Chemistry and biology laboratories heat and stir liquids for hours, often unattended. They need a magnetic hotplate stirrer: a bench unit with a flat hot plate that also spins a loose coated bar inside the vessel. It must take the baths and blocks that users already own for 145 mm round plates. Users set heat and speed with gloved hands, spill water and ethanol on it, and wipe it with 70% ethanol. No single electrical fault may let the plate overheat; after such a fault it must stay off until someone resets it.

The maker builds small laboratory instruments. Assembly is by hand with ordinary drivers, and any tool larger than a hand may have only one side-moving core.

| Need | Target or limit |
|---|---|
| Volume | 8,000 a year |
| Factory cost | $150 at most |
| Size without cord | 190 wide, 310 deep, 105 high (mm) |
| Mass without cord | 3 kg at most |
| Load on the plate | 20 kg, centred by eye |
| Plate temperature | 250 °C or more |
| Heating | 1 litre of water from 20 to 90 °C in 25 minutes |
| Stirring | 40 mm bar held in water at 1,200 rpm |
| Outer housing | 65 °C at most in a 23 °C room, plate at full heat |
| Push on any control | 6 N at most |
| Room | 5 to 40 °C |
| Ingress | IP32 |
| Supply | 115 V, IEC 60320 C14 inlet for the user's cord |
| Stand rod | M10 foot, up to 15 mm long |
| Probe | Pt1000 with four-pole bayonet plug |

# The design

**What the bench asks**

Three cases govern: 20 kg (196 N) set down off centre, a 300 °C plate above electronics, and a spill on a hot, running unit. I design for 25 kg (245 N), 300 °C and 1,400 rpm to leave margin.

**Getting heat into the vessel**

1. *600 W.* A litre raised by 70 K takes 4.19 × 70 = 293 kJ. If half the heat reaches the water, 600 W needs 16 minutes; 300 W would need 33 and miss the limit.

2. *A tubular heater cast into an aluminium plate.* The 320° turn of Ø6 tube at 54 mm radius is 302 mm long, so its surface gives off 600 W / 57 cm² = 10.5 W/cm². Metal all round carries that away; a tube merely clamped underneath touches along a line. A stainless plate conducts about a tenth as well and would leave the centre much cooler. The plate is A356, Ø145 × 12, with 3 mm of metal above and below the tube.

**Getting the magnet close**

3. *A pocket under the plate.* It is Ø63 and 8 deep, leaving 4 mm of metal. The magnet's top runs 11 mm below the vessel. Under a flat 12 mm plate, the same 7 mm of air would make that 19.

4. *A turning magnet, not fixed coils.* Coils have no bearings, but about 23 mT over 40 mm takes roughly 0.023 × 0.04 / 1.26e-6 = 730 ampere-turns, in copper that the plate already heats. A bought 24 V brushless motor turns the magnet directly.

5. *Ferrite, Ø39 × 9, on a 3 mm steel yoke.* The rotor is estimated to reach 100 °C. Ordinary neodymium grades weaken there, and samarium-cobalt works against the cost limit. Estimated torque on a 40 mm bar is 9 N mm cold and 7.6 hot, against 6.9 needed at 1,400 rpm.

**Keeping the heat out of the box**

6. *Three thin posts in ceramic sleeves.* A Ø4 stainless post passes about 15 × 12.6e-6 × 240 / 0.030 = 1.5 W. An aluminium sleeve, Ø10 with a Ø5 bore and 25 long, would pass about 90 W. Steatite spacers and pillars carry the vessel's load in compression.

7. *Two stainless shields.* The plate's underside can radiate up to 90 W (5.67e-8 × (573⁴ − 331⁴) × 0.0165). Two shields, even black ones, cut that to a third; stainless ones cut it further. The upper shield, Ø150, overhangs the plate by 2.5 mm and throws drips outward.

8. *The plate is free to grow.* Each post sits 47 mm from the axis and moves outward 47 × 23e-6 × 280 = 0.3 mm. Its Ø5 holes leave 0.5 mm a side. Below the roof, a washer and nut stop on a shoulder, and a silicone seal squeezed from 3 to 2.4 mm holds the post down with an estimated 70 N.

**Fitting the electronics beside the heat**

9. *Main board ahead of the motor, partly under the plate.* Below the motor, board, supply and pad need 1.6 + 23.5 + 5.5 = 30.6 mm where 9 is free, so the unit would be 116 high. Beside the motor, the 76 mm board would reach 102 mm from the axis, when the limit leaves 95 with the plate centred. Wholly between plate and panel, it would make the unit about 317 deep.

10. *Cast aluminium housing and lid.* The housing carries motor, posts and triac, and spreads their heat. The two hold about 250 cm³ of metal; zinc would add 1 kg and break the mass limit. A glass-filled PBT cover stands about 8 mm off the housing's sides.

11. *One side core in the housing's die.* It forms the inlet and probe openings. The rocker's opening therefore runs down to the wall's lower edge, and a tab on the lid shuts what is left under the switch.

**Spills and gloved hands**

12. *Shed first, seal second.* Roof gutters drain sideways, and a rim 9 mm high guards the shaft's hole. Grommets, post seals, a gasket under the panel and an O-ring round the lid close other openings.

13. *One unbroken film over display and keys.* Separate key caps would leave gaps for ethanol. Embossed pillows 0.4 mm high press bought switches. The Ø36 knob turns a bought encoder, whose shaft passes a raised collar.

14. *Two plate sensors.* One regulates through the triac. The other feeds a separate latching cut-out, which drops a relay in series, so a failed triac can't keep heating.

**Making 8,000 a year**

| Pieces | Process | What it asks |
|---|---|---|
| Housing, lid | Pressure die casting, drilling, powder coat | Draft, even walls, bare earth seats |
| Plate | Gravity die casting round the heater, turning, ceramic coat | Stock on face and rim, drafted pocket |
| Cover, panel, knob, cap | Injection moulding | Draft, cored bosses |
| Rod plug | Injection moulding in TPE | Two small jaws for its ring ribs |
| Shields | Blanking, forming, piercing | Inside bends of 2 mm or more, holes pierced last |
| Yoke, reflector | Blanking | Flat discs |
| Posts | Cold heading, thread rolling | Short collar |
| Hub | Turning, milling | Bore depth held |
| Magnet, spacers, pillars | Pressing and firing | No undercuts |
| Film | Hot forming, routing | Sloping key flanks |
| Backing, window, gasket, label | Steel-rule die | Simple outlines |
| Feet, buffers | Rubber moulding | Small undercuts only |

Bought: heater, sensors, motor, encoder, switches, display, triac, inlet, probe socket, seals, grommets, wire, terminals, tie mounts, supply pad and fasteners. The two circuit boards are made to our layout.

**Assembly**

1. Lay the plate face down; screw in posts and sensors; thread on upper shield, spacers, lower shield and pillars.
2. Fit grommets, motor, hub, yoke, magnet and reflector to the housing.
3. Build the panel and screw it on over its gasket; add cover and buffers.
4. Lower the housing, open side up, over the posts; fit seals, washers and nuts.
5. Fit rocker, inlet, probe socket and main board; connect the wiring.
6. Earth the lid by its 200 mm lead as it lies alongside, then close it and push in the feet.
7. Push in the rod plug. Test earth, insulation and cut-out.

**Check against the brief**

| Target | Verdict |
|---|---|
| 8,000 a year | Not shown; the processes suit it, but the hours of hand assembly must be worked out |
| $150 | Not costed; ferrite and the single side core serve it, but parts, tools and labour must be added up before release |
| 190 × 310 × 105 mm | Met: 170 × 276 × 94 over buffers, probe socket and plate |
| 3 kg | Met: 2.6 kg at most |
| 145 mm ware | Met: flat-topped Ø145 plate without a rim |
| 20 kg | To be tested; the whole design load plus 70 N on one spacer gives 315 N / 18.4 mm² = 17 MPa, but the housing's roof isn't worked out |
| 250 °C | To be tested; designed for 300 |
| 1 litre in 25 minutes | To be tested; 16 estimated |
| 1,200 rpm | To be tested; the drive is rated 1,400 |
| Housing 65 °C | To be tested; 53 to 58 estimated |
| Push 6 N | To be tested; rocker and knob 5 N, keys 3.5 N |
| 5 to 40 °C | To be tested; see below |
| IP32 and ethanol | To be tested |
| Single fault | Missed while the controller can move the cut-out's limit; once that is changed, to be tested by shorting the triac, opening and shorting each sensor, and making the controller call for full heat; each trip must hold, even through a mains break, until someone resets it |
| Supply, rod, probe | Met: 115 V and C14, M10 tapped 15 deep, four-pole bayonet socket |

**Trade-offs I accept**

- The torque margin over a hot plate is about a tenth at top speed. Longer bars must run slower.
- In a 40 °C room the housing is estimated at 70 to 75 °C. This one stays open: the supply and motor inside run hotter still, the display shares their air, and the temperatures of all three must first be worked out against their ratings.
- Only the seals hold the plate down. A 20 kg vessel more than about 49 mm off centre would lift the far post (23.5 + 70 × 70.5 / 196), by 2.4 mm at most before its washer meets the roof: a tilt of 2°.
- The lower shield isn't bonded to earth. Earthed metal lies between it and everything live.

**A cut-out that can be overruled**

The controller moves the cut-out's limit with the set temperature, downward only as the plate cools so that it doesn't trip for nothing; one fault in it could call for heat and raise the limit too. Before release, that limit must be put out of the controller's reach. The model doesn't have this change yet: its controller can still move the limit.

design.py (build123d, millimetres) builds the pieces and their assembly, and ends with product, the parts list, where each made piece names the folder of its shop programs. Its other words: bodies: what moves as one, the first standing still; joins: how the copies of a body hold; joints: a tree, each at 0 in the pose drawn; holds_by: the pair that keeps a setting, or hand, or load; loose: taken away before the rest moves; flexible: thin and springy; stops: copies that meet at the end of a range; order: each copy with the way it comes from, and how far; show: about six seconds of the product at work; bends: pressed aside as the other moves; carries: the load of its use; yearly: how many are made in a year; spec: the ratings, loads, sizes and flows of such a product; harnesses: wires and cables with their ends, holds and runs, cut to length. Part 1 of 2:

FILE: design.py
"""Digital magnetic hotplate stirrer with a 145 mm plate, 115 V, 625 W."""
from functools import cache
from math import asin, atan, cos, degrees, radians, sin, sqrt, tan

from build123d import *


# Plate and heater. The plate's axis is the z axis.
PLATE_D, PLATE_TOP, PLATE_Z, PLATE_EDGE = 145, 94, 82, 0.6
POCKET_D, POCKET_DEPTH = 63, 8  # room for the magnet
HEATER_D, HEATER_R, HEATER_Z, HEATER_GAP, HEATER_END, HEATER_BEAD, HEATER_TAB = 6, 54, 88, 20, 48, 4, 37
EARTH_PIN_D, EARTH_PIN_ANGLE, CHAPLET_ANGLE = 4, 340, 225
POST_R, POST_D, POST_STUD, POST_AF, POST_SHOULDER, POST_TAIL_D, POST_END = 47, 4, 6.5, 7, 48.6, 3, 43.5
PILLAR_D, PILLAR_Z, POST_SEAL_T, POST_WASHER_T = 10, 57, 3, 0.8  # the seal is squeezed by a fifth when the washer meets the shoulder
SENSOR_R, SENSOR_D, SENSOR_END = 44, 4, 45

# Heat shields: half sections of their upper faces.
SHEET, SHIELD_BEND = 1, 2
UPPER_Z, LOWER_Z = 79, 72.8
UPPER_LINE = [(36, UPPER_Z), (66, UPPER_Z), (75, 73.5)]
LOWER_LINE = [(25, 80), (28, 80), (35, LOWER_Z), (65, LOWER_Z), (69, 70.2)]
POST_HOLE, LEG_HOLE, GROMMET_GAP = 5, 8, 3  # with room for the hot plate's growth

# Housing and bottom lid.
BASE_Z, ROOF_Z, WALL, ROOF, ROOT_R = 7.5, 54, 2.5, 3, 0.6
HALF_W, REAR_Y, CORNER_Y, NOSE_Y = 70, 93.5, -156, -167.5
ROOF_LINE = [(-90, 47.5), (-55, ROOF_Z), (64, ROOF_Z), (68.5, 46.5), (76, 46.5), (80, 51.5), (96, 45.5)]  # a flat between two gutters that drain to the sides
RIM_D, RIM_Z = 67, 63  # keeps spills from the shaft
DECK_OPENING = (110, 46, -130)  # width, length and middle, under the display board
ROD_AT, ROD_BOSS_D, ROD_COLLAR_D, ROD_Z, ROD_DEPTH = (-61.5, 84.5), 15, 19, 59.5, 15  # M10 socket for a 12 or 13 mm stand rod
PLUG_STEM_D, PLUG_STEM_L, PLUG_CORE_D = 6, 8, 3
PLUG_RIBS, PLUG_RIB_D, PLUG_RIB_ROOT, PLUG_RIB_TIP, PLUG_RIB_PITCH = 3, 10.4, 0.8, 0.6, 2
ROCKER_Y, ROCKER_Z, ROCKER_CUT = -129, 20.5, (19.2, 13)  # standard 19 x 13 rocker cut-out
INLET_X, INLET_Z, INLET_CUT, INLET_SHIFT = 38, 27, (31.4, 27.4), 5  # fused IEC 60320 C14 on its side; the cut-out's middle lies toward the fuse
PROBE_X, PROBE_Z, PROBE_D, PROBE_FLAT = -28, 26, 12, 5.2
EARTH_AT, EARTH_Z, LID_EARTH_AT, LID_EARTH_Z = [(3, 72), (-12, 72)], 36, (-36, 24), 18
LUG, WASHER_T, CONICAL_T = 0.8, 0.5, 1  # ring terminal, thin washers and spring washer
FEET = [(x, y) for y in (-114.5, 59) for x in (-58.5, 58.5)]
FOOT_D, FOOT_SEAT_D, TOWER_D, TOWER_Z, TOWER_FLOOR = 14.5, 9, 13.4, 14, 2.3
LID_PLAY, SEAL_GAP, SEAL_T, SEAL_H, SEAL_CORNER, SEAL_LEAD = 0.45, 2.1, 2.5, 2.5, 6, 0.6
PRY_W, PRY_GAP = 12, 1.5  # a blade goes in between the rear wall and a lug of the lid

# Cover.
COVER_HALF_W, COVER_REAR, COVER_WALL, COVER_EDGE = 81, 96, 2.5, 1.5
CREST_Z, DECK_R, VALLEY_Y, LIP_Y, LIP_Z = 65.5, 300, -87, 91, 57.5
FRAME_V, CHEEK_V, CHEEK_DEPTH = 10.5, -61.5, 13.5
FRONT_ARCH, REAR_ARCH, SKIRT_END_Z = (-128, 30.5), (41, 47), 43
COLLAR_D, COLLAR_Z = 130, 70
BUFFER_Y, BUFFER_Z, BUFFER_D, BUFFER_T, BUFFER_STEM, OVERALL_W = -63.5, 16, 23, 4.2, 13, 170
BOLT_Z = 5  # the bolt's head in the buffer
COVER_SCREWS = [(x, y) for y in (-45, 45) for x in (-58, 58)]
LABEL_X, LABEL_Y, LABEL_SIDE, LABEL_T = -64, -74.5, 22, 0.25

# Control panel, in its own frame: u to the right, v up the slope, w out of the film's face.
SLOPE = 23
PANEL = Location((0, -107.5, 63.8), (SLOPE, 0, 0))
PANEL_HALF_W, PANEL_SIDE_V, PANEL_NOSE_V, PANEL_DEPTH, PANEL_WALL = 70, -62.2, -74, 13, 2.5
FILM_T, BACKING_T, DECK_W, GASKET_T, SEAL_WALL = 0.25, 0.25, -14, 1.5, 5
FACE_W = -FILM_T - BACKING_T
GUTTER, GUTTER_V, GUTTER_H, GUTTER_WALL = (4.6, 50), -27, 4.5, 1.5  # under the seams beside the panel
WINDOW_AT, WINDOW, PANE, PANE_T = (-28.3, -26.5), (64.5, 20.5), (68.5, 24.5), 1.5
KEYS, KEY_D, KEY_RISE, KEY_SLOPE, KEY_TRAVEL = [(-35.5, -51.6), (-12.5, -51.6)], 13, 0.4, 1, 0.3
KEY_BRIDGE, KEY_STEM_HOLE = 3, 4.5
KNOB_AT, KNOB_D, KNOB_W, KNOB_TOP, CAP_D, CAP_T = (45, -28.4), 36, 1.3, 14.5, 33.2, 1.2
SHAFT_D, SHAFT_FLAT, ENCODER_TOP, KNOB_PUSH = 6, 1.5, 10.5, 0.5  # 6 mm encoder shaft, 4.5 over its flat
DOME_D, DOME_T, DOME_RISE, DOME_SEAT = 8, 0.04, 0.56, 2.5  # the encoder's snap dome, and its seat above the board
PIP_D, PIP_PRELOAD = 1, 0.2  # the shaft's pip bears on the dome
KNOB_HOLE, KNOB_COLLAR_D, KNOB_COLLAR_W = 7.6, 10.6, 2.5  # keeps spills from the encoder
FILM_EDGE, FILM_R, FILM_KNOB_HOLE = 0.2, 0.8, KNOB_COLLAR_D + 0.8
GASKET_SETBACK, GASKET_WINDOW, GASKET_WINDOW_AT = SEAL_WALL - 0.8, (DECK_OPENING[0], 50), (0, -30.5)
PANEL_SCREWS = [(u, v) for v in (-7.5, -49) for u in (-62.5, 62.5)]
PILOT, BOSS_D = 2.4, 6.4  # for 2.9 tapping screws

# Boards
BOARD_T = 1.6
SWITCH_H, ENCODER_LUGS = 10, 11.2
DISPLAY_BOARD, DISPLAY_BOARD_V, DISPLAY_BOARD_W = (114, 53), -31, KEY_RISE - FILM_T - SWITCH_H
DISPLAY_SCREWS = [(-48, -9.5), (48, -9.5), (-24, -43.5), (48, -46)]
MAIN_BOARD, MAIN_BOARD_Y, MAIN_BOARD_Z = (124, 76), -69, 40.6
MAIN_SCREWS = [(x, y) for y in (-102, -36) for x in (-57, 57)]
SUPPLY_AT = (19, -93)
TRIAC_AT, TRIAC_Z, TRIAC_REACH, TRIAC_PITCH, TRIAC_HOLE = (36, -15), 46, 19, 5.08, 1.3

TIE_MOUNTS, TIE_Z = [(1, 15), (1, -44), (-1, 15)], 22  # side and y

# Drive
MOTOR_D, MOTOR_L, MOTOR_Z, MOTOR_PCD, SHAFT_TOP, MOTOR_FLAT = 53, 30, 49, 40, 67.5, 2.5
HUB_D, HUB_Z, HUB_H, SET_SCREW_Z = 24, 57, 14, 64.5
HUB_BORE = SHAFT_TOP - HUB_Z  # the hub seats on the shaft's end
SPIGOT_D, SPIGOT_AF, SPIGOT_H = 10, 8, 5.5  # centres and drives yoke and magnet
MAGNET_D, MAGNET_T, YOKE_T, YOKE_PLAY = 39, 9, 3, 0.1
MAGNET_TOP = HUB_Z + HUB_H + YOKE_T + MAGNET_T
REFLECTOR_D, REFLECTOR_HOLE, REFLECTOR_T = 46, 4.2, 0.5

UP = (Align.CENTER, Align.CENTER, Align.MIN)
DOWN = (Align.CENTER, Align.CENTER, Align.MAX)
FLIP = Rot(0, 180, 0)


def polar(r, *angles):
    return [(r * cos(radians(a)), r * sin(radians(a))) for a in angles]


def on_panel(u, v, w):
    return (PANEL * Pos(u, v, w)).position


def side_view(v, w):
    """y and z of a place on the panel."""
    return tuple(on_panel(0, v, w))[1:]


def deck_z(y):
    return CREST_Z - DECK_R + sqrt(DECK_R**2 - y**2)


def wall_in(z, draft=1.0):
    """How far the housing's wall has drawn in at this height."""
    return (z - BASE_Z) * tan(radians(draft))


POSTS, SENSORS = polar(POST_R, 270, 30, 150), polar(SENSOR_R, 180, 205)
LEGS = [tuple((Rot(0, 0, -s * HEATER_GAP) * Pos(-s * (HEATER_Z - PLATE_Z), HEATER_R)).position)[:2] for s in (1, -1)]
EARTH_PIN = polar(HEATER_R, EARTH_PIN_ANGLE)[0]
STEMS = [*LEGS, *SENSORS, EARTH_PIN]
MOTOR_SCREWS = polar(MOTOR_PCD / 2, 60, 180, 300)
UNDER_ROOF = ROOF_Z - ROOF
ROCKER = Location(Plane((HALF_W - wall_in(ROCKER_Z), ROCKER_Y, ROCKER_Z), x_dir=(0, 1, 0), z_dir=(1, 0, 0))) * Rot(-1, 0, 0)
INLET, PROBE = (Pos(x, REAR_Y - wall_in(z), z) * Rot(-89, 0, 0) * Rot(0, 0, turn) for x, z, turn in ((INLET_X, INLET_Z, 270), (PROBE_X, PROBE_Z, 180)))
ROCKER_WALL, REAR_WALL = Plane((HALF_W, ROCKER_Y, 0), (0, 1, 0), (1, 0, 0)), Plane((0, REAR_Y, 0), (-1, 0, 0), (0, 1, 0))
BUFFERS = [Pos(s * (HALF_W - wall_in(BUFFER_Z)), BUFFER_Y, BUFFER_Z) * Rot(0, s * 90, 0) for s in (-1, 1)]
LABEL = Pos(LABEL_X, LABEL_Y, deck_z(LABEL_Y)) * Rot(degrees(asin(-LABEL_Y / DECK_R)), 0, 0) * Pos(0, 0, -0.4)
TIES = [Pos(s * (HALF_W - WALL - wall_in(TIE_Z, 1.5)), y, TIE_Z) * Rot(0, -s * 91.5, 0) for s, y in TIE_MOUNTS]
EARTH_POINTS = [*[Pos(x, y, EARTH_Z) * FLIP for x, y in EARTH_AT], Pos(*LID_EARTH_AT, LID_EARTH_Z)]  # bare seats: toothed washer, lug, spring washer, screw
MAIN = Pos(0, MAIN_BOARD_Y, MAIN_BOARD_Z) * FLIP

# Holes that are drilled after casting: mouth (its z axis points out of the hole), drill, depth, tap, tapped depth.
PLATE_HOLES = [(Pos(x, y, PLATE_Z) * FLIP, 3.3, 9.5, 4, 8) for x, y in POSTS + SENSORS]
LID_HOLES = [(Pos(*LID_EARTH_AT, LID_EARTH_Z), 3.3, 8.3, 4, 7)]
HOUSING_HOLES = [
    *[(Pos(x, y, TOWER_Z) * FLIP, 2.5, 11, 3, 9) for x, y in FEET],
    *[(Pos(x, y, MAIN_BOARD_Z) * FLIP, 2.5, 7.5, 3, 6) for x, y in MAIN_SCREWS],
    *[(PANEL * Pos(u, v, DECK_W), 3.4, 4.5, 0, 0) for u, v in PANEL_SCREWS],
    *[(at * Pos(0, 0, 0.1), 3.3, 9.5, 4, 8.5) for at in BUFFERS],
    (Pos(*TRIAC_AT, TRIAC_Z) * FLIP, 2.5, 6.3, 3, 5.5),
    *[(Pos(x, y, EARTH_Z) * FLIP, 3.3, 8.3, 4, 7) for x, y in EARTH_AT],
    (Pos(*ROD_AT, ROD_Z), 8.5, ROD_DEPTH + 2.5, 10, ROD_DEPTH),
]


def peg(places, d, z0, z1, draft=1.0):
    """Round bosses or core pins, d across at z0, widening toward z1."""
    with BuildPart() as pegs:
        with Locations(*[Pos(x, y, z0) * Rot(0, 180 * (z1 < z0), 0) for x, y in places]):
            Cone(d / 2, d / 2 + abs(z1 - z0) * tan(radians(draft)), abs(z1 - z0), align=UP)
    return pegs.part


def pad(at, size, r, z0, z1, draft=1.0):
    """A rib, pad or window with round corners, of this size at z0, widening toward z1."""
    grow = abs(z1 - z0) * tan(radians(draft))
    with BuildPart() as block:
        with BuildSketch(Plane((*at, z1), x_dir=(1, 0, 0), z_dir=(0, 0, z0 - z1))):
            RectangleRounded(size[0] + 2 * grow, size[1] + 2 * grow, r + grow)
        extrude(amount=abs(z1 - z0), taper=draft)
    return block.part


def drilled(blank, holes):
    with BuildPart() as piece:
        add(blank)
        for mouth, d, depth, tap, tapped in holes:
            with Locations(mouth * Pos(0, 0, 0.2)):
                Cylinder(d / 2, depth + 0.2, align=DOWN, mode=Mode.SUBTRACT)
                if tap:
                    Cylinder(tap / 2, tapped + 0.2, align=DOWN, mode=Mode.SUBTRACT)
    return piece.part


def turned(*points):
    with BuildPart() as piece:
        with BuildSketch(Plane.XZ):
            Polygon(*points, align=None)
        revolve(axis=Axis.Z)
    return piece.part


def flatted(d, flat):
    with BuildSketch() as section:
        Circle(d / 2)
        with Locations((flat, 0)):
            Rectangle(d, d, align=(Align.MIN, Align.CENTER), mode=Mode.SUBTRACT)
    return section.sketch


def bowed(half_w, rear, corner, nose, inset=0, r=0):
    """An outline with straight sides and rear and a bowed front."""
    with BuildSketch() as outline:
        with BuildLine():
            Polyline((half_w, corner), (half_w, rear), (-half_w, rear), (-half_w, corner))
            ThreePointArc((-half_w, corner), (0, nose), (half_w, corner))
        make_face()
        if inset:
            offset(amount=-inset, kind=Kind.INTERSECTION)
        if r:
            fillet(outline.vertices(), r)
    return outline.sketch


def housing_plan(inset, r):
    return bowed(HALF_W, REAR_Y, CORNER_Y, NOSE_Y, inset, r)


def mouth_plan(inset):
    """An outline that keeps one distance from the housing's inner wall, round the corners too."""
    return housing_plan(WALL + inset, SEAL_CORNER - inset)


def panel_plan(inset, r, setback=0):
    return bowed(PANEL_HALF_W, 0, PANEL_SIDE_V + setback, PANEL_NOSE_V + setback, inset, r)


# ---- Plate ----

def make_heater():
    """Tubular heater: one turn, both cold ends bent down to a ceramic bead and a 4.8 tab. An earth pin and a chaplet are welded to the sheath."""
    start = Vector(*polar(HEATER_R, 90 - HEATER_GAP)[0], HEATER_Z)
    with BuildPart() as heater:
        with BuildLine() as path:
            leg = Line((*LEGS[0], HEATER_END), (*LEGS[0], PLATE_Z))
            knee = TangentArc(leg @ 1, start, tangent=(0, 0, 1))
            ring = TangentArc(start, (-start.X, start.Y, HEATER_Z), tangent=knee % 1)
            TangentArc(ring @ 1, (*LEGS[1], PLATE_Z), tangent=ring % 1)
            Line((*LEGS[1], PLATE_Z), (*LEGS[1], HEATER_END))
        with BuildSketch(Plane(leg @ 0)):
            Circle(HEATER_D / 2)
        sweep(path=path.wire())
        add(peg(LEGS, HEATER_D - 1, HEATER_END - HEATER_BEAD, HEATER_END, 5))
        for at, end in ((EARTH_PIN, HEATER_END - HEATER_BEAD), (polar(HEATER_R, CHAPLET_ANGLE)[0], PLATE_Z)):
            with Locations((*at, end)):
                Cylinder(EARTH_PIN_D / 2, HEATER_Z - end, align=UP)
        with Locations(*[(x, y, HEATER_TAB) for x, y in (*LEGS, EARTH_PIN)]):
            Box(4.8, 0.8, HEATER_END - HEATER_BEAD - HEATER_TAB, align=UP)
    return heater.part


def plate_body(stock=0.0):
    """The plate as turned, or as cast with stock on its face and rim."""
    r, top = PLATE_D / 2 + stock, PLATE_TOP + stock
    with BuildPart() as plate:
        with BuildSketch(Plane.XZ) as section:
            Polygon((0, top), (0, PLATE_Z + POCKET_DEPTH), (POCKET_D / 2 - 0.5, PLATE_Z + POCKET_DEPTH), (POCKET_D / 2, PLATE_Z),
                    (r + stock / 2, PLATE_Z), (r, top), align=None)
            fillet([v for v in section.vertices() if 0 < v.X < POCKET_D / 2], 2)
            if not stock:
                chamfer(section.vertices().group_by(Axis.X)[-1], PLATE_EDGE)
        revolve(axis=Axis.Z)
    return plate.part


def make_plate():
    return drilled(plate_body() - make_heater(), PLATE_HOLES)


def make_post():
    """Its nut seats on the shoulder, so that only the seal's spring holds the plate down, and the post follows the plate's growth."""
    with BuildPart() as post:
        for d, z in ((POST_D, POST_SHOULDER), (POST_TAIL_D, POST_END)):
            with Locations((0, 0, z)):
                Cylinder(d / 2, PLATE_Z + POST_STUD - z, align=UP)
        with BuildSketch(Plane.XY.offset(UPPER_Z)):
            RegularPolygon(POST_AF / 2, 6, major_radius=False)
        extrude(amount=PLATE_Z - UPPER_Z)
    return post.part


def ceramic_sleeve(d, height):
    with BuildPart() as sleeve:
        Cylinder(d / 2, height, align=UP)
        Hole(POST_HOLE / 2)
        chamfer(sleeve.edges().filter_by(GeomType.CIRCLE), 0.3)
    return sleeve.part


def make_spacer():
    return ceramic_sleeve(8, UPPER_Z - SHEET - LOWER_Z)


def make_pillar():
    return ceramic_sleeve(PILLAR_D, LOWER_Z - SHEET - PILLAR_Z)  # keeps the shields' heat from the housing


def formed_sheet(line, run_out):
    """A shield as it leaves the press, before its rim is trimmed and its holes are pierced."""
    rim = Vector(line[-1]) + (Vector(line[-1]) - Vector(line[-2])).normalized() * run_out
    with BuildPart() as sheet:
        with BuildSketch(Plane.XZ):
            with BuildLine():
                FilletPolyline((0, line[0][1]), *line[1:-1], rim, radius=SHIELD_BEND + SHEET)
                offset(amount=SHEET, side=Side.RIGHT)
            make_face()
        revolve(axis=Axis.Z)
    return sheet.part


def shield(line):
    with BuildPart() as piece:
        add(formed_sheet(line, 2))
        Cylinder(line[-1][0], PLATE_TOP, align=UP, mode=Mode.INTERSECT)
        for places, d in (([(0, 0)], 2 * line[0][0]), (POSTS, POST_HOLE), (STEMS, LEG_HOLE)):
            with Locations(*places):
                Cylinder(d / 2, PLATE_TOP, align=UP, mode=Mode.SUBTRACT)
    return piece.part


def make_upper_shield():
    return shield(UPPER_LINE)


def make_lower_shield():
    return shield(LOWER_LINE)


# ---- Housing ----

@cache
def housing_body(inside=False):
    """The housing's outer form, or the room in it."""
    with BuildPart() as body:
        extrude(Plane.XY.offset(BASE_Z) * (mouth_plan(0) if inside else housing_plan(0, 3)), ROOF_Z, taper=1.5 if inside else 1)
        with BuildSketch(Plane.YZ) as profile:
            Polygon((-190, -9), (110, -9), (110, ROOF_LINE[-1][1]), *ROOF_LINE[::-1], side_view(3, DECK_W), side_view(-90, DECK_W), align=None)
            if inside:
                offset(amount=-ROOF, kind=Kind.INTERSECTION)
            fillet([v for v in profile.vertices() if -120 < v.X < 88], 4)
        extrude(amount=HALF_W + 1, both=True, mode=Mode.INTERSECT)
        fillet([e for e in body.edges() if e.bounding_box().min.Z > BASE_Z + 1 and not (e.geom_type == GeomType.LINE and e.length > HALF_W and abs(e.center().X) < 1 and e.center().Y < 88)], 1)
    return body.part


@cache
def housing_outside():
    """The outer form with what stands on the roof: all that the fixed die half shapes."""
    with BuildPart() as outside:
        add(housing_body())
        rim = turned((RIM_D / 2 - 0.5, ROOF_Z - 1), (RIM_D / 2 + 2.5, ROOF_Z - 1), (RIM_D / 2 + 2, RIM_Z), (RIM_D / 2 + 0.2, RIM_Z))
        add([rim, peg(POSTS, PILLAR_D + 2, PILLAR_Z, UNDER_ROOF + 1, 3), peg([ROD_AT], ROD_BOSS_D, ROD_Z, 44, 1.2), peg([(0, 0)], 13, HUB_Z - 1, ROOF_Z - 1, 5)])
        fillet(outside.edges(Select.NEW), ROOT_R)
        add(peg([ROD_AT], 6.6, ROD_Z - ROD_DEPTH, ROD_Z + 1, 2.5), mode=Mode.SUBTRACT)
    return outside.part


def notch(width, top):
    """A cut-out that is open to the wall's bottom edge."""
    with BuildSketch() as outline:
        Polygon((-width / 2 - 0.4, BASE_Z - 1), (width / 2 + 0.4, BASE_Z - 1), (width / 2, top), (-width / 2, top), align=None)
    return outline.sketch


def rear_openings():
    """The inlet's window and the probe socket's flatted hole, which one slide forms."""
    with BuildPart() as openings:
        with BuildSketch(REAR_WALL.offset(-WALL - 1)):
            with Locations((INLET_SHIFT - INLET_X, INLET_Z)):
                RectangleRounded(*INLET_CUT, 0.5)
            with Locations((-PROBE_X, PROBE_Z)):
                add(flatted(PROBE_D + 0.2, PROBE_FLAT + 0.1))
        extrude(amount=WALL + 2, taper=-5)
    return openings.part


@cache
def housing_casting():
    with BuildPart() as room:  # bosses and ribs inside
        add(housing_body(inside=True))
        bosses = [peg(places, d, z, ROOF_Z, draft) for places, d, z, draft in (
            (FEET, 6.5, TOWER_Z, 1), (MAIN_SCREWS, 6.5, MAIN_BOARD_Z, 2), (EARTH_AT, 8.5, EARTH_Z, 2), ([(0, 0)], MOTOR_D - 2, MOTOR_Z, 10))]
        ribs = [pad((x * 1.1, y), (12, 1.8), 0.6, TOWER_Z + 1, ROOF_Z, 0.8) for x, y in FEET]
        pads = [pad((s * (HALF_W - 1), BUFFER_Y), (9, 7), 1, BUFFER_Z - 3.2, ROOF_Z) for s in (-1, 1)]
        add([*bosses, *ribs, *pads, pad((TRIAC_AT[0], TRIAC_AT[1] - 3.5), (9, 14), 1, TRIAC_Z, ROOF_Z, 3)], mode=Mode.SUBTRACT)
        fillet(room.edges(Select.NEW), ROOT_R)
        add([peg([ROD_AT], ROD_BOSS_D - 1.5, 38, ROOF_Z, 2), pad((ROD_AT[0] - 4, ROD_AT[1] + 4), (12, 12), 1, 38.5, ROOF_Z, 2)], mode=Mode.SUBTRACT)
    with BuildPart() as housing:
        add(housing_outside())
        add(room.part, mode=Mode.SUBTRACT)
        add(pad((0, DECK_OPENING[2]), (DECK_OPENING[0] - 3, DECK_OPENING[1] - 2), 4, ROOF_Z, 24, 2), mode=Mode.SUBTRACT)
        for places, d, z in ((POSTS, POST_HOLE, PILLAR_Z), ([(0, 0)], SHAFT_D + 1.5, HUB_Z), (MOTOR_SCREWS, 4.5, ROOF_Z), (COVER_SCREWS, 3.4, ROOF_Z)):
            add(peg(places, d, z, MOTOR_Z - 1, 4), mode=Mode.SUBTRACT)
        for places, stem in ((LEGS, HEATER_D), (SENSORS, SENSOR_D), ([EARTH_PIN], EARTH_PIN_D)):
            add(peg(places, stem + 2 * GROMMET_GAP, ROOF_Z, UNDER_ROOF, 5), mode=Mode.SUBTRACT)
        extrude(Plane.XY.offset(BASE_Z) * mouth_plan(-SEAL_LEAD), 3, taper=18, mode=Mode.SUBTRACT)  # lead-in for the lid's seal
        for plane, width, top in ((ROCKER_WALL, ROCKER_CUT[0], ROCKER_Z + ROCKER_CUT[1] / 2), (REAR_WALL, PRY_W, BASE_Z + PRY_GAP)):
            extrude(plane * notch(width, top), 4, dir=-plane.z_dir, mode=Mode.SUBTRACT)
    return housing.part


def make_housing():
    return drilled(housing_casting() - rear_openings(), HOUSING_HOLES)


def lid_casting():
    floor = BASE_Z + WALL
    with BuildPart() as lid:
        extrude(Plane.XY.offset(BASE_Z) * mouth_plan(LID_PLAY), WALL, taper=1.5)
        extrude(Plane.XY.offset(floor) * mouth_plan(SEAL_GAP), SEAL_H, taper=1.5)
        fillet(lid.edges(Select.LAST).group_by(Axis.Z)[0], ROOT_R)
        extrude(Plane.XY.offset(floor + SEAL_H) * mouth_plan(SEAL_GAP + 2), -SEAL_H, taper=5, mode=Mode.SUBTRACT)
        fillet(lid.edges(Select.LAST).group_by(Axis.Z)[0], ROOT_R)
        add(peg(FEET, TOWER_D - 0.6, TOWER_Z, floor, 3))
        add(peg([LID_EARTH_AT], 8.2, LID_EARTH_Z, floor, 2))
        for y in (-85, -45, 35):  # stiffening ribs
            with BuildSketch(Plane.XY.offset(floor)):
                with Locations((0, y)):
                    Rectangle(2 * (HALF_W - WALL - SEAL_GAP - 1), 2.4)
            extrude(amount=1.8, taper=5)
        for inset, width, height in ((0, ROCKER_CUT[0], TOWER_Z - BASE_Z - 0.1), (1.8, ROCKER_CUT[0] - 1, WALL)):  # a tab shuts the notch under the rocker and carries the seal across
            with BuildSketch(Plane((HALF_W - inset, ROCKER_Y, BASE_Z), (0, 1, 0), (0, 0, 1))):
                Rectangle(width, WALL + 0.2, align=(Align.CENTER, Align.MIN))
            extrude(amount=height, taper=2)
        add(pad((0, REAR_Y - 4), (PRY_W, 7.5), 1.5, BASE_Z - 2, BASE_Z, 5))  # pry lug
        add(peg(FEET, FOOT_SEAT_D, TOWER_Z - TOWER_FLOOR, BASE_Z, 3), mode=Mode.SUBTRACT)
        add(peg(FEET, 3.4, TOWER_Z, TOWER_Z - TOWER_FLOOR, 5), mode=Mode.SUBTRACT)
    return lid.part


def make_lid():
    return drilled(lid_casting(), LID_HOLES)


def make_lid_seal():
    with BuildPart() as seal:  # squeezed by a fifth between the lid's upstand and the housing's wall
        path = (Pos(0, 0, BASE_Z + WALL + SEAL_T / 2) * mouth_plan(SEAL_GAP / 2 + 0.05)).wire()
        with BuildSketch(Plane(path @ 0, z_dir=path % 0)):
            Circle(SEAL_T / 2)
        sweep(path=path)
    return seal.part


def make_foot():
    r, seat = FOOT_D / 2, FOOT_SEAT_D / 2
    with BuildPart() as foot:
        add(turned((0, 0), (r - 0.3, 0), (r, BASE_Z), (seat + 0.6, BASE_Z), (seat + 0.5, BASE_Z + 3.4), (seat - 0.1, BASE_Z + 4),
                   (2.5, BASE_Z + 4), (2.4, BASE_Z - 2), (0, BASE_Z - 2)))  # the stem is wedged between its seat and the lid screw's head
        fillet(foot.edges().sort_by(Axis.Z)[0], 1.2)
    return foot.part


def make_rod_plug():
    stem, core, tip = PLUG_STEM_D / 2, PLUG_CORE_D / 2, PLUG_RIB_D / 2
    with BuildPart() as plug:
        add(turned((0, 3.2), (7.6, 3.2), (7.75, 0), (stem, 0), (stem - 0.1, -PLUG_STEM_L), (core + 0.2, -PLUG_STEM_L), (core, 0.6), (0, 0.6)))
        fillet(plug.edges().sort_by(Axis.Z)[-1], 0.6)
        rib = turned((stem - 0.1, 0), (tip, 0), (tip, -PLUG_RIB_TIP), (stem - 0.1, -PLUG_RIB_ROOT))
        with Locations(*[(0, 0, PLUG_RIB_TIP - (k + 1) * PLUG_RIB_PITCH) for k in range(PLUG_RIBS)]):  # ring ribs fold into the M10 socket and press on its wall
            add(rib)
    return plug.part


# ---- Cover ----

def cover_profile(wall=0.0):
    """The cover seen from the side, or the room under it: panel frame, ridge, arched deck and rear lip."""
    nose, ridge = side_view(CHEEK_V - 4, -wall), Vector(side_view(FRAME_V - wall * 0.8, -wall))
    valley, end = (Vector(y, deck_z(y) - wall) for y in (VALLEY_Y - wall * 0.7, COVER_REAR + 9 if wall else LIP_Y))
    rear = [] if wall else [(LIP_Y + 0.8, LIP_Z), (COVER_REAR - 0.2, LIP_Z)]
    with BuildSketch(Plane.YZ) as profile:
        with BuildLine():
            Polyline(end, *rear, (max(end.X, COVER_REAR + 0.8), 0), (nose[0] - 1, 0), nose, ridge)
            SagittaArc(ridge, valley, 0.7)
            ThreePointArc(valley, (0, CREST_Z - wall), end)
        make_face()
        fillet([v for v in profile.vertices() if v.Y > nose[1] + 1], COVER_EDGE + 0.3)
    return profile.sketch


@cache
def cover_outside():
    """The outer form, carried down to the floor: all that the mould's cavity shapes."""
    with BuildPart() as outside:
        extrude(cover_profile(), COVER_HALF_W + 1, both=True)
        with BuildSketch():
            Rectangle(2 * COVER_HALF_W, 400)
        extrude(amount=COLLAR_Z, taper=1, mode=Mode.INTERSECT)
        fillet([e for e in outside.edges() if e.bounding_box().max.Z > 1 and abs(e.center().X) > HALF_W and e.center().Y > side_view(CHEEK_V, 0)[0]], COVER_EDGE)
        add(peg([(0, 0)], COLLAR_D, COLLAR_Z, 50, 8))
        fillet([e for e in outside.edges(Select.NEW) if e.center().Z < COLLAR_Z - 1], 3)
        add(peg([ROD_AT], ROD_COLLAR_D, ROD_Z - 0.3, SKIRT_END_Z, 3))
        fillet([e for e in outside.edges(Select.NEW) if e.center().Z < ROD_Z - 1], 0.8)
        extrude(LABEL * label_outline(0.3), 1, mode=Mode.SUBTRACT)
    return outside.part


def under_skirts():
    """Seen from the side, what lies under the cover's edge: two arches, the buffer's notch and the cheeks' ends."""
    cheek, tips = side_view(CHEEK_V, -CHEEK_DEPTH), [(BUFFER_Y + s * BUFFER_D / 2, BUFFER_Z) for s in (-1, 1)]
    with BuildSketch(Plane.YZ) as cut:
        with BuildLine():
            ThreePointArc(cheek, FRONT_ARCH, tips[0])
            Line(*tips)
            ThreePointArc(tips[1], REAR_ARCH, (COVER_REAR - 4, SKIRT_END_Z))
            Polyline((COVER_REAR - 4, SKIRT_END_Z), (150, SKIRT_END_Z), (150, -30), (-220, -30), (-220, 45), side_view(CHEEK_V, 5), cheek)
        make_face()
        with Locations((BUFFER_Y, BUFFER_Z - 0.5)):
            Circle(BUFFER_STEM / 2 + 0.7)
    return cut.sketch


def make_cover():
    with BuildPart() as room:
        extrude(cover_profile(COVER_WALL), COVER_HALF_W, both=True)
        front = side_view(CHEEK_V, -CHEEK_DEPTH)[0] + 1.5
        with BuildSketch():
            with Locations((0, front)):
                RectangleRounded(2 * (COVER_HALF_W - COVER_WALL), COVER_REAR + 1 - COVER_WALL - front + 0.2, 2, align=(Align.CENTER, Align.MIN))
        extrude(amount=COLLAR_Z, taper=1, mode=Mode.INTERSECT)
        fillet([e for e in room.edges() if e.bounding_box().min.Z > 30 and abs(e.center().X) > HALF_W], 0.8)
        add(peg(COVER_SCREWS, BOSS_D, ROOF_Z, COLLAR_Z), mode=Mode.SUBTRACT)
        add(peg(COVER_SCREWS, PILOT - 0.1, ROOF_Z + 6.6, ROOF_Z, 0.6))
    with BuildPart() as cover:
        add(cover_outside())
        add(room.part, mode=Mode.SUBTRACT)
        add(peg([(0, 0)], COLLAR_D - 2 * COVER_WALL, COLLAR_Z, 50, 8), mode=Mode.SUBTRACT)
        add(peg([ROD_AT], ROD_BOSS_D + 1, ROD_Z, 44, 1), mode=Mode.SUBTRACT)
        extrude(under_skirts(), COVER_HALF_W + 1, both=True, mode=Mode.SUBTRACT)
        with BuildSketch(Plane(PANEL).offset(1)):  # opening round the panel
            with Locations((0, 0.5)):
                Rectangle(2 * PANEL_HALF_W + 1, 80, align=(Align.CENTER, Align.MAX))
        extrude(amount=-20, taper=-1, mode=Mode.SUBTRACT)
    return cover.part


def label_outline(more=0.0):
    with BuildSketch() as outline:
        RegularPolygon(LABEL_SIDE / sqrt(3) + 2 * more, 3, rotation=90)
        fillet(outline.vertices(), 1 + more)
    return outline.sketch


def make_warning_label():
    with BuildPart() as label:
        extrude(label_outline(), LABEL_T)
    return label.part


def make_buffer():
    """Rubber side buffer, moulded round the head of an M4 bolt; z = 0 bears on the housing."""
    top = OVERALL_W / 2 - HALF_W + wall_in(BUFFER_Z)
    with BuildPart() as buffer:
        add(turned((0, 0), (BUFFER_STEM / 2 - 0.2, 0), (BUFFER_STEM / 2, top - BUFFER_T), (BUFFER_D / 2, top - BUFFER_T), (BUFFER_D / 2 - 0.2, top), (0, top)))
        fillet(buffer.edges().sort_by(Axis.Z)[-1], 1)
        add(Pos(0, 0, BOLT_Z) * make_buffer_bolt(), mode=Mode.SUBTRACT)
    return buffer.part


# ---- Control panel ----

def make_panel():
    under = FACE_W - PANEL_WALL
    with BuildPart() as panel:
        extrude(Plane.XY.offset(-PANEL_DEPTH) * panel_plan(-0.2, 1.2), PANEL_DEPTH + FACE_W, taper=1)
        inside = bowed(PANEL_HALF_W - 0.6, 0, PANEL_SIDE_V, PANEL_NOSE_V, PANEL_WALL - 0.2, 1.2)  # thicker sides reach over the housing's edge
        extrude(Plane.XY.offset(-PANEL_DEPTH) * inside, PANEL_DEPTH + under, taper=1, mode=Mode.SUBTRACT)
        fillet(panel.edges().filter_by_position(Axis.Z, under - 0.1, under + 0.1), 0.8)
        with BuildSketch(Plane.XY.offset(under)):  # sealing wall behind the lip
            add(bowed(PANEL_HALF_W - 1, 0, PANEL_SIDE_V + SEAL_WALL, PANEL_NOSE_V + SEAL_WALL))
            add(bowed(PANEL_HALF_W - 1, 0, PANEL_SIDE_V + SEAL_WALL + 1.9, PANEL_NOSE_V + SEAL_WALL + 1.9), mode=Mode.SUBTRACT)
        extrude(amount=-PANEL_DEPTH - under, taper=1)
        for s in (-1, 1):  # gutters lead what enters the seams forward, past the rocker
            u, rim = s * (PANEL_HALF_W + GUTTER[0] / 2), GUTTER_H - PANEL_DEPTH
            trough = pad((u, GUTTER_V), (GUTTER[0] + 2 * GUTTER_WALL, GUTTER[1]), 0.6, rim, -PANEL_DEPTH)
            add(trough - pad((u, GUTTER_V - GUTTER_WALL), GUTTER, 0.6, GUTTER_WALL - PANEL_DEPTH, rim, 2))
        for places, end in ((PANEL_SCREWS, DECK_W), (DISPLAY_SCREWS, DISPLAY_BOARD_W)):
            add(peg(places, BOSS_D - 0.6, end, under, 1))
            add(peg(places, PILOT - 0.1, under + 0.8, end, 0.6), mode=Mode.SUBTRACT)
        with BuildSketch(Plane.XY.offset(FACE_W)):
            with Locations(WINDOW_AT):
                RectangleRounded(PANE[0] + 0.4, PANE[1] + 0.4, 1.2)
        extrude(amount=-PANE_T, mode=Mode.SUBTRACT)
        with BuildSketch(Plane.XY.offset(FACE_W)):
            with Locations(WINDOW_AT):
                RectangleRounded(*WINDOW, 0.5)
            with Locations(*KEYS):
                Circle(KEY_D / 2)
            with Locations(KNOB_AT):
                Circle(KNOB_HOLE / 2)
        extrude(amount=-PANEL_WALL, mode=Mode.SUBTRACT)
        add(peg([KNOB_AT], KNOB_COLLAR_D, KNOB_COLLAR_W, FACE_W) - peg([KNOB_AT], KNOB_HOLE, FACE_W, KNOB_COLLAR_W))
    return panel.part


def key_pillows(w):
    return peg(KEYS, KEY_D - 2 * KEY_SLOPE, w + KEY_RISE, w, degrees(atan(KEY_SLOPE / KEY_RISE)))


def film_outline():
    with BuildSketch() as outline:
        add(panel_plan(FILM_EDGE, FILM_R))
        with Locations(KNOB_AT):
            Circle(FILM_KNOB_HOLE / 2, mode=Mode.SUBTRACT)
    return outline.sketch


def make_film():
    """One unbroken foil over window and keys; each key is a pillow embossed over its switch's stem."""
    with BuildPart() as film:
        extrude(film_outline(), FILM_T, dir=(0, 0, -1))
        add(key_pillows(0))
        add(key_pillows(-FILM_T), mode=Mode.SUBTRACT)
    return film.part


def make_film_backing():
    """The film's adhesive layer, open over the display, the switches' stems and the two arcs round each key that its lamp lights."""
    with BuildSketch() as key:
        Circle(KEY_D / 2)
        Circle(KEY_D / 2 - KEY_SLOPE, mode=Mode.SUBTRACT)
        Rectangle(2 * KEY_D, KEY_BRIDGE, mode=Mode.SUBTRACT)
        Circle(KEY_STEM_HOLE / 2)
    with BuildPart() as backing:
        with BuildSketch(Plane.XY.offset(FACE_W)):
            add(film_outline())
            with Locations(WINDOW_AT):
                RectangleRounded(*WINDOW, 0.5, mode=Mode.SUBTRACT)
            with Locations(*KEYS):
                add(key.sketch, mode=Mode.SUBTRACT)
        extrude(amount=BACKING_T)
    return backing.part


def make_window():
    with BuildPart() as window:
        with BuildSketch():
            RectangleRounded(*PANE, 1)
        extrude(amount=PANE_T)
    return window.part


def make_panel_gasket():
    with BuildPart() as gasket:
        with BuildSketch():
            add(panel_plan(0, 2, GASKET_SETBACK))
            with Locations(GASKET_WINDOW_AT):
                RectangleRounded(*GASKET_WINDOW, 3, mode=Mode.SUBTRACT)
            with Locations(*PANEL_SCREWS):
                Circle(BOSS_D / 2, mode=Mode.SUBTRACT)
        extrude(amount=GASKET_T)
    return gasket.part


def make_knob():
    r, seat = KNOB_D / 2, KNOB_TOP - CAP_T
    with BuildPart() as knob:
        add(turned((r, KNOB_W), (r - 0.5, KNOB_TOP), (CAP_D / 2 + 0.2, KNOB_TOP), (CAP_D / 2 + 0.15, seat), (0, seat), (0, 4), (4.6, 4), (4.8, seat - 2),
                   (r - 2.3, seat - 2), (r - 1.9, KNOB_W)))
        fillet(knob.edges().filter_by_position(Axis.Z, seat - 2.1, seat - 1.9).filter_by(GeomType.CIRCLE), 0.5)
        fillet(knob.edges().group_by(Axis.Z)[-1].sort_by(SortBy.RADIUS)[-1], 0.4)
        extrude(Plane.XY.offset(ENCODER_TOP) * flatted(SHAFT_D + 0.1, SHAFT_FLAT + 0.05), -ENCODER_TOP, mode=Mode.SUBTRACT)
        rib = turned((0, 4), (0.25, 4), (0.5, 5), (0.5, ENCODER_TOP), (0, ENCODER_TOP))
        with Locations(*polar(SHAFT_D / 2 + 0.4, 110, 180, 250), *[(SHAFT_FLAT + 0.4, y) for y in (-1.6, 1.6)]):  # crush ribs, 0.2 tight across the shaft
            add(rib)
    return knob.part


def make_knob_cap():
    with BuildPart() as cap:
        Cylinder(CAP_D / 2, CAP_T, align=UP)
        fillet(cap.edges().sort_by(Axis.Z)[-1], 0.3)
    return cap.part


def board(size, middle, holes):
    with BuildPart() as piece:
        with BuildSketch():
            RectangleRounded(*size, 3)
            for x, y, d in holes:
                with Locations((x, y - middle)):
                    Circle(d / 2, mode=Mode.SUBTRACT)
        extrude(amount=BOARD_T)
    return piece.part


def make_display_board():
    lugs = [(KNOB_AT[0], KNOB_AT[1] + s * ENCODER_LUGS / 2, 2.6) for s in (-1, 1)]
    return board(DISPLAY_BOARD, DISPLAY_BOARD_V, [(u, v, 3.2) for u, v in DISPLAY_SCREWS] + lugs)


def make_main_board():
    """It hangs with its parts downward, so its own x runs to the left."""
    legs = [(TRIAC_AT[0] + k * TRIAC_PITCH, TRIAC_AT[1] - TRIAC_REACH, TRIAC_HOLE) for k in (-1, 0, 1)]
    return board(MAIN_BOARD, MAIN_BOARD_Y, [(-x, y, d) for x, y, d in [*[(*at, 3.2) for at in MAIN_SCREWS], *legs]])


# ---- Drive ----

def spigot(play=0.0):
    with BuildSketch() as section:
        Circle((SPIGOT_D + play) / 2)
        Rectangle(2 * SPIGOT_D, SPIGOT_AF + play, mode=Mode.INTERSECT)
    return section.sketch


def make_hub():
    with BuildPart() as hub:
        Cylinder(HUB_D / 2, HUB_H, align=UP)
        chamfer(hub.edges().sort_by(Axis.Z)[0], 0.5)
        extrude(Plane.XY.offset(HUB_H) * spigot(), SPIGOT_H)
        Cylinder(SHAFT_D / 2, HUB_BORE, align=UP, mode=Mode.SUBTRACT)
        Hole(2)
        with Locations(Pos(0, 0, SET_SCREW_Z - HUB_Z) * Rot(0, 90, 0)):
            Cylinder(2, HUB_D, align=UP, mode=Mode.SUBTRACT)
    return hub.part


def make_yoke():
    with BuildPart() as yoke:  # closes the magnet's flux underneath
        Cylinder(MAGNET_D / 2, YOKE_T, align=UP)
        extrude(spigot(YOKE_PLAY), YOKE_T, mode=Mode.SUBTRACT)
    return yoke.part


def make_magnet():
    with BuildPart() as magnet:  # two poles on its upper face
        Cylinder(MAGNET_D / 2, MAGNET_T, align=UP)
        Hole(2.3)
        chamfer(magnet.edges().filter_by(GeomType.CIRCLE), 0.4)
        extrude(spigot(0.15), SPIGOT_H - YOKE_T + 0.3, mode=Mode.SUBTRACT)
    return magnet.part


def make_reflector():
    with BuildPart() as reflector:  # shades the magnet from the hot plate
        Cylinder(REFLECTOR_D / 2, REFLECTOR_T, align=UP)
        Hole(REFLECTOR_HOLE / 2)
    return reflector.part


# ---- Bought parts ----

def make_motor():
    with BuildPart() as motor:
        Cylinder(MOTOR_D / 2, MOTOR_L - 3, align=DOWN)
        Cylinder(10, MOTOR_L, align=DOWN)
        Hole(SHAFT_D / 2 + 0.02, MOTOR_L - 2)
        with Locations(*MOTOR_SCREWS):
            Hole(2, 7)
    return motor.part


def make_motor_shaft():
    with BuildPart() as shaft:
        with Locations((0, 0, 2 - MOTOR_L)):
            Cylinder(SHAFT_D / 2 - 0.01, SHAFT_TOP - MOTOR_Z + MOTOR_L - 2, align=UP)
        chamfer(shaft.edges().sort_by(Axis.Z)[-1], 0.6)
        with Locations((MOTOR_FLAT + SHAFT_D / 2, 0, HUB_Z - MOTOR_Z)):
            Box(SHAFT_D, SHAFT_D, HUB_BORE, align=UP, mode=Mode.SUBTRACT)
    return shaft.part


def make_sensor():
    with BuildPart() as sensor:
        with Locations((0, 0, SENSOR_END)):
            Cylinder(SENSOR_D / 2, PLATE_Z + POST_STUD - SENSOR_END, align=UP)
        chamfer(sensor.edges().sort_by(Axis.Z)[0], 0.6)
        with BuildSketch(Plane.XY.offset(PLATE_Z)):
            RegularPolygon(3, 6, major_radius=False)
        extrude(amount=-2.5)
    return sensor.part


def make_grommet(stem):
    """Its wall is squeezed by a fifth, and stays tight as the hot plate grows."""
    r, bore = stem / 2 + GROMMET_GAP, stem / 2 - 0.3
    return turned((bore, 0.4), (bore + 0.8, 1.2), (r + 1.4, 1.2), (r + 1.4, 0), (r + 0.35, 0), (r + 0.6, -ROOF), (r + 1.2, -ROOF), (r - 0.2, -ROOF - 1.5), (bore, -ROOF - 1.5))


def snap_ears(width, height):
    """Stepped spring ears: the first step catches behind a wall of up to 2.8, the second up to 3.2."""
    w = width / 2
    with BuildPart() as ears:
        with BuildSketch(Plane.XZ):
            Polygon((0, -2.8), (0, -8), (w - 0.2, -8), (w + 1.5, -3.2), (w + 0.8, -3.2), (w + 0.8, -2.8), align=None)
            mirror(about=Plane.YZ)
        extrude(amount=height / 2, both=True)
    return ears.part


ROCKER_TABS, ROCKER_SWING = [(x, y, -17) for x in (-4.5, 4.5) for y in (-3.2, 3.2)], 24
INLET_TABS = [(-7, -2, -27), (7, -2, -27), (0, 5, -27)]


def make_rocker_switch():
    with BuildPart() as switch:
        Box(21, 15, 2, align=UP)
        Box(19, 12.7, 11, align=DOWN)
        add(snap_ears(19, 5))
        with Locations(*ROCKER_TABS):
            Box(4.8, 0.8, 6, align=UP)
        with Locations((0, 0, -3.52)):
            Box(16.8, 10.4, 6, align=UP, mode=Mode.SUBTRACT)
        Cylinder(1.03, 12, rotation=(90, 0, 0), mode=Mode.SUBTRACT)
    return switch.part


def make_rocker():
    with BuildPart() as rocker:
        with BuildSketch(Plane.XZ):
            Polygon((-7.5, -2), (7.5, -2), (7.5, 3.7), (0, 2.5), (-7.5, 3.7), align=None)
        extrude(amount=5, both=True)
        Cylinder(1, 11.8, rotation=(90, 0, 0))
    return rocker.part

def coupler_face(more):
    """Outline of an IEC 60320 C13 connector, or of its C14 inlet."""
    w, h = 11.5 + more, 7.7 + more
    with BuildSketch() as face:
        Polygon((-w, -h), (w, -h), (w, h - 4.5), (w - 4.5, h), (4.5 - w, h), (-w, h - 4.5), align=None)
    return face.sketch


INLET_PINS = [(-7, -2, -14), (7, -2, -14), (0, 2, -14)]  # IEC 60320: pins 4 x 2, 14 apart, earth 4 off


def make_inlet():
    with BuildPart() as inlet:
        with Locations(Pos(0, -INLET_SHIFT) * Rot(0, 0, 90)):
            Box(34.5, 30.5, 2.5, align=UP)
            Box(31, 27, 17, align=DOWN)
            add(snap_ears(31, 12))
        with BuildSketch(Plane.XY.offset(2.5)):  # seam and nail notch of the fuse drawer, which the cord's connector covers
            with Locations((0, -14.5)):
                Rectangle(25, 10)
                Rectangle(24.2, 9.2, mode=Mode.SUBTRACT)
            with Locations((0, -9)):
                Rectangle(6, 3)
        extrude(amount=-2, mode=Mode.SUBTRACT)
        extrude(Plane.XY.offset(3) * coupler_face(0.3), -17, mode=Mode.SUBTRACT)
        with Locations(*INLET_PINS):
            Box(2, 4, 12, align=UP)
        with Locations(INLET_PINS[2]):
            Box(2, 4, 15, align=UP)
        with Locations(*INLET_TABS):
            Box(4.8, 0.8, 10, align=UP)
    return inlet.part


CORD_PLUG_L = 46


def make_cord_plug():
    with BuildPart() as plug:
        extrude(Plane.XY.offset(4) * coupler_face(0), -18)
        with BuildSketch(Plane.XY.offset(4)):
            RectangleRounded(26, 19, 3)
        extrude(amount=26, taper=4)
        add(peg([(0, 0)], 10, CORD_PLUG_L, 29, 5))
        with Locations(*INLET_PINS):
            Box(2, 4, 16, align=UP, mode=Mode.SUBTRACT)
    return plug.part


def make_probe_socket():
    with BuildPart() as socket:
        add(turned((0, 0), (8.5, 0), (8.5, 2), (6.5, 2), (6.5, 7.5), (4.6, 7.5), (4.6, 1), (0, 1)))
        extrude(flatted(PROBE_D, PROBE_FLAT), -13)
        with Locations((0, 0, 5)):  # bayonet pins
            Cylinder(0.9, 15.4, rotation=(0, 90, 0))
            Cylinder(4.6, 4, mode=Mode.SUBTRACT)
        with Locations((0, 0, 1)):
            with GridLocations(3.6, 3.6, 2, 2):
                Cylinder(0.5, 5, align=UP)
    return socket.part


def make_encoder():
    w = DISPLAY_BOARD_W
    with BuildPart() as encoder:
        with Locations((0, 0, w)):
            Box(12, 12, 6.5, align=UP)
            Cylinder(3.5, 11.5, align=UP)
        with Locations((0, 0, w + 3)):
            Cylinder(SHAFT_D / 2 + 0.03, 10, align=UP, mode=Mode.SUBTRACT)
            Cylinder(4.6, 1 + KNOB_PUSH, align=UP, mode=Mode.SUBTRACT)
        with Locations((0, 0, w + DOME_SEAT)):
            Cylinder(DOME_D / 2 + 0.05, 1, align=UP, mode=Mode.SUBTRACT)
        with Locations((0, 0, w + DOME_SEAT + DOME_RISE - PIP_PRELOAD - KNOB_PUSH)):  # the centre contact lies below the dome's rim
            Cylinder(DOME_D / 2 - 0.5, 1, align=UP, mode=Mode.SUBTRACT)
    return encoder.part


def make_encoder_dome():
    """It holds the shaft out against its stop, and snaps through under the shaft's pip."""
    r = DOME_D / 2
    with BuildPart() as dome:
        with BuildSketch(Plane.XZ):
            with BuildLine():
                under = TangentArc((0, DOME_RISE), (r, 0), tangent=(1, 0))
                over = TangentArc((0, DOME_RISE + DOME_T), (r, DOME_T), tangent=(1, 0))
                Line(under @ 0, over @ 0)
                Line(under @ 1, over @ 1)
            make_face()
        revolve(axis=Axis.Z)
    return dome.part


def make_encoder_shaft():
    with BuildPart() as shaft:
        extrude(Plane.XY.offset(ENCODER_TOP) * flatted(SHAFT_D, SHAFT_FLAT), -7)
        with Locations((0, 0, DISPLAY_BOARD_W + 3 + KNOB_PUSH)):
            Cylinder(SHAFT_D / 2, ENCODER_TOP - 10 - DISPLAY_BOARD_W - KNOB_PUSH, align=UP)
            Cylinder(4.5, 1, align=UP)
        with Locations((0, 0, DISPLAY_BOARD_W + DOME_SEAT + DOME_RISE + DOME_T - PIP_PRELOAD)):
            Cylinder(PIP_D / 2, 1, align=UP)
    return shaft.part


def make_key_switch():
    with BuildPart() as switch:
        Box(6, 6.6, 3.4, align=UP)
        with Locations((0, 0, 2 - KEY_TRAVEL)):
            Cylinder(1.7, 3, align=UP, mode=Mode.SUBTRACT)
            Cylinder(2.25, 0.8 + KEY_TRAVEL, align=UP, mode=Mode.SUBTRACT)
    return switch.part


def make_key_plunger():
    return turned((0, 2), (2.2, 2), (2.2, 2.8), (1.65, 2.8), (1.65, SWITCH_H), (0, SWITCH_H))


def make_display():
    with BuildPart() as display:
        Box(PANE[0] - 1, PANE[1] - 1, 6.6, align=UP)
    return display.part


def make_triac():
    """TO-220 with its back up, the origin on the back face at the hole; legs spread and bent to the board."""
    with BuildPart() as triac:
        with Locations((0, 2.8, 0)):
            Box(10, 15.4, 1.3, align=(Align.CENTER, Align.MAX, Align.MAX))
        Hole(1.8)
        with Locations((0, -8, 0)):
            Box(10, 9.2, 4.5, align=DOWN)
        for k in (-1, 0, 1):
            with BuildSketch(Plane.XY.offset(-2.5)):
                with BuildLine():
                    Polyline((k * 2.54, -12), (k * 2.54, -14.5), (k * TRIAC_PITCH, -18), (k * TRIAC_PITCH, -TRIAC_REACH))
                    offset(amount=0.55)
                make_face()
            extrude(amount=-0.5)
            with Locations((k * TRIAC_PITCH, -TRIAC_REACH, -2.6)):
                Cylinder(0.5, TRIAC_Z - MAIN_BOARD_Z + BOARD_T - 1.6, align=DOWN)
    return triac.part


def make_tie_mount():
    with BuildPart() as mount:
        Box(12.5, 12.5, 1, align=UP)
        Box(5, 7, 3.4, align=UP)
        with Locations((0, 0, 1)):
            Box(5, 3.2, 1.4, align=UP, mode=Mode.SUBTRACT)
    return mount.part


def pan_screw(d, length, head, height, point=0.0):
    with BuildPart() as screw:
        add(turned((0, -length), (0.3 if point else d / 2 - 0.4, -length), (d / 2, max(point, 0.4) - length), (d / 2, 0), (head / 2, 0),
                   (head / 2, height * 0.45), (head * 0.3, height), (0, height)))
        with Locations((0, 0, height)):
            Box(d * 0.8, 0.6, d / 2, mode=Mode.SUBTRACT)
            Box(0.6, d * 0.8, d / 2, mode=Mode.SUBTRACT)
    return screw.part


def nut(d, af, height):
    with BuildPart() as piece:
        with BuildSketch():
            RegularPolygon(af / 2, 6, major_radius=False)
            if d:
                Circle(d / 2, mode=Mode.SUBTRACT)
        extrude(amount=height)
    return piece.part


def washer(bore, d, t):
    return turned((bore / 2, 0), (d / 2, 0), (d / 2, t), (bore / 2, t))


def make_toothed_washer():
    with BuildPart() as washer:
        with BuildSketch():
            Circle(4)
            Circle(2.15, mode=Mode.SUBTRACT)
            with PolarLocations(4, 8):
                Rectangle(2, 1.2, mode=Mode.SUBTRACT)
        extrude(amount=WASHER_T)
    return washer.part


def make_buffer_bolt():
    with BuildPart() as bolt:
        add(nut(0, 7, 2.8))
        Cylinder(2, 10, align=DOWN)
    return bolt.part


if __name__ == "__main__":
    post, spacer, pillar, sensor, foot = make_post(), make_spacer(), make_pillar(), make_sensor(), make_foot()
    buffer, buffer_bolt, key_switch, key_plunger = make_buffer(), make_buffer_bolt(), make_key_switch(), make_key_plunger()
    heater_grommet, sensor_grommet, toothed_washer = make_grommet(HEATER_D), make_grommet(SENSOR_D), make_toothed_washer()
    m3x6, m3x10, m4x8, m4x10, m4x14 = pan_screw(3, 6, 5.6, 2.4), pan_screw(3, 10, 5.6, 2.4), *(pan_screw(4, n, 8, 3.1) for n in (8, 10, 14))
    display_screw, cover_screw, panel_screw = (pan_screw(2.9, n, 5.5, 2.4, 2.3) for n in (8, 9.5, 13))
    conical_washer, nylon_washer = washer(4.3, 9, CONICAL_T), washer(3.2, 7, WASHER_T)
    post_seal, post_washer, m3_nut = washer(POST_D - 0.2, 10, POST_SEAL_T), washer(3.2, 9, POST_WASHER_T), nut(POST_TAIL_D, 5.5, 2.4)
    set_screw = turned((0, -8), (1.55, -8), (2, -7.5), (2, 0), (1.1, 0), (1.1, -2.5), (0, -2.5))
    assembly = Compound(children=[
        Location() * make_housing(),  # Housing-1
        Location() * make_cover(),  # Cover-1
        Location() * make_plate(),  # Plate-1
        Location() * make_heater(),  # Heater-1
        Location() * make_upper_shield(),  # Upper shield-1
        Location() * make_lower_shield(),  # Lower shield-1
        *[Pos(x, y) * post for x, y in POSTS],  # Post
        *[Pos(x, y, LOWER_Z) * spacer for x, y in POSTS],  # Spacer
        *[Pos(x, y, PILLAR_Z) * pillar for x, y in POSTS],  # Pillar
        *[Pos(x, y, POST_SHOULDER) * post_seal for x, y in POSTS],  # Post seal
        *[Pos(x, y, POST_SHOULDER) * FLIP * post_washer for x, y in POSTS],  # Post washer
        *[Pos(x, y, POST_SHOULDER - POST_WASHER_T) * FLIP * m3_nut for x, y in POSTS],  # Post nut
        *[at * toothed_washer for at in EARTH_POINTS],  # Toothed washer
        *[at * Pos(0, 0, WASHER_T + LUG) * conical_washer for at in EARTH_POINTS],  # Earth washer
        *[at * Pos(0, 0, WASHER_T + LUG + CONICAL_T) * m4x8 for at in EARTH_POINTS],  # Earth screw
        *[Pos(x, y) * sensor for x, y in SENSORS],  # Plate sensor
        *[Pos(x, y, ROOF_Z) * heater_grommet for x, y in LEGS],  # Heater grommet
        *[Pos(x, y, ROOF_Z) * sensor_grommet for x, y in (*SENSORS, EARTH_PIN)],  # Sensor grommet
        Pos(0, 0, MOTOR_Z) * make_motor(),  # Motor-1
        Pos(0, 0, MOTOR_Z) * make_motor_shaft(),  # Motor shaft-1
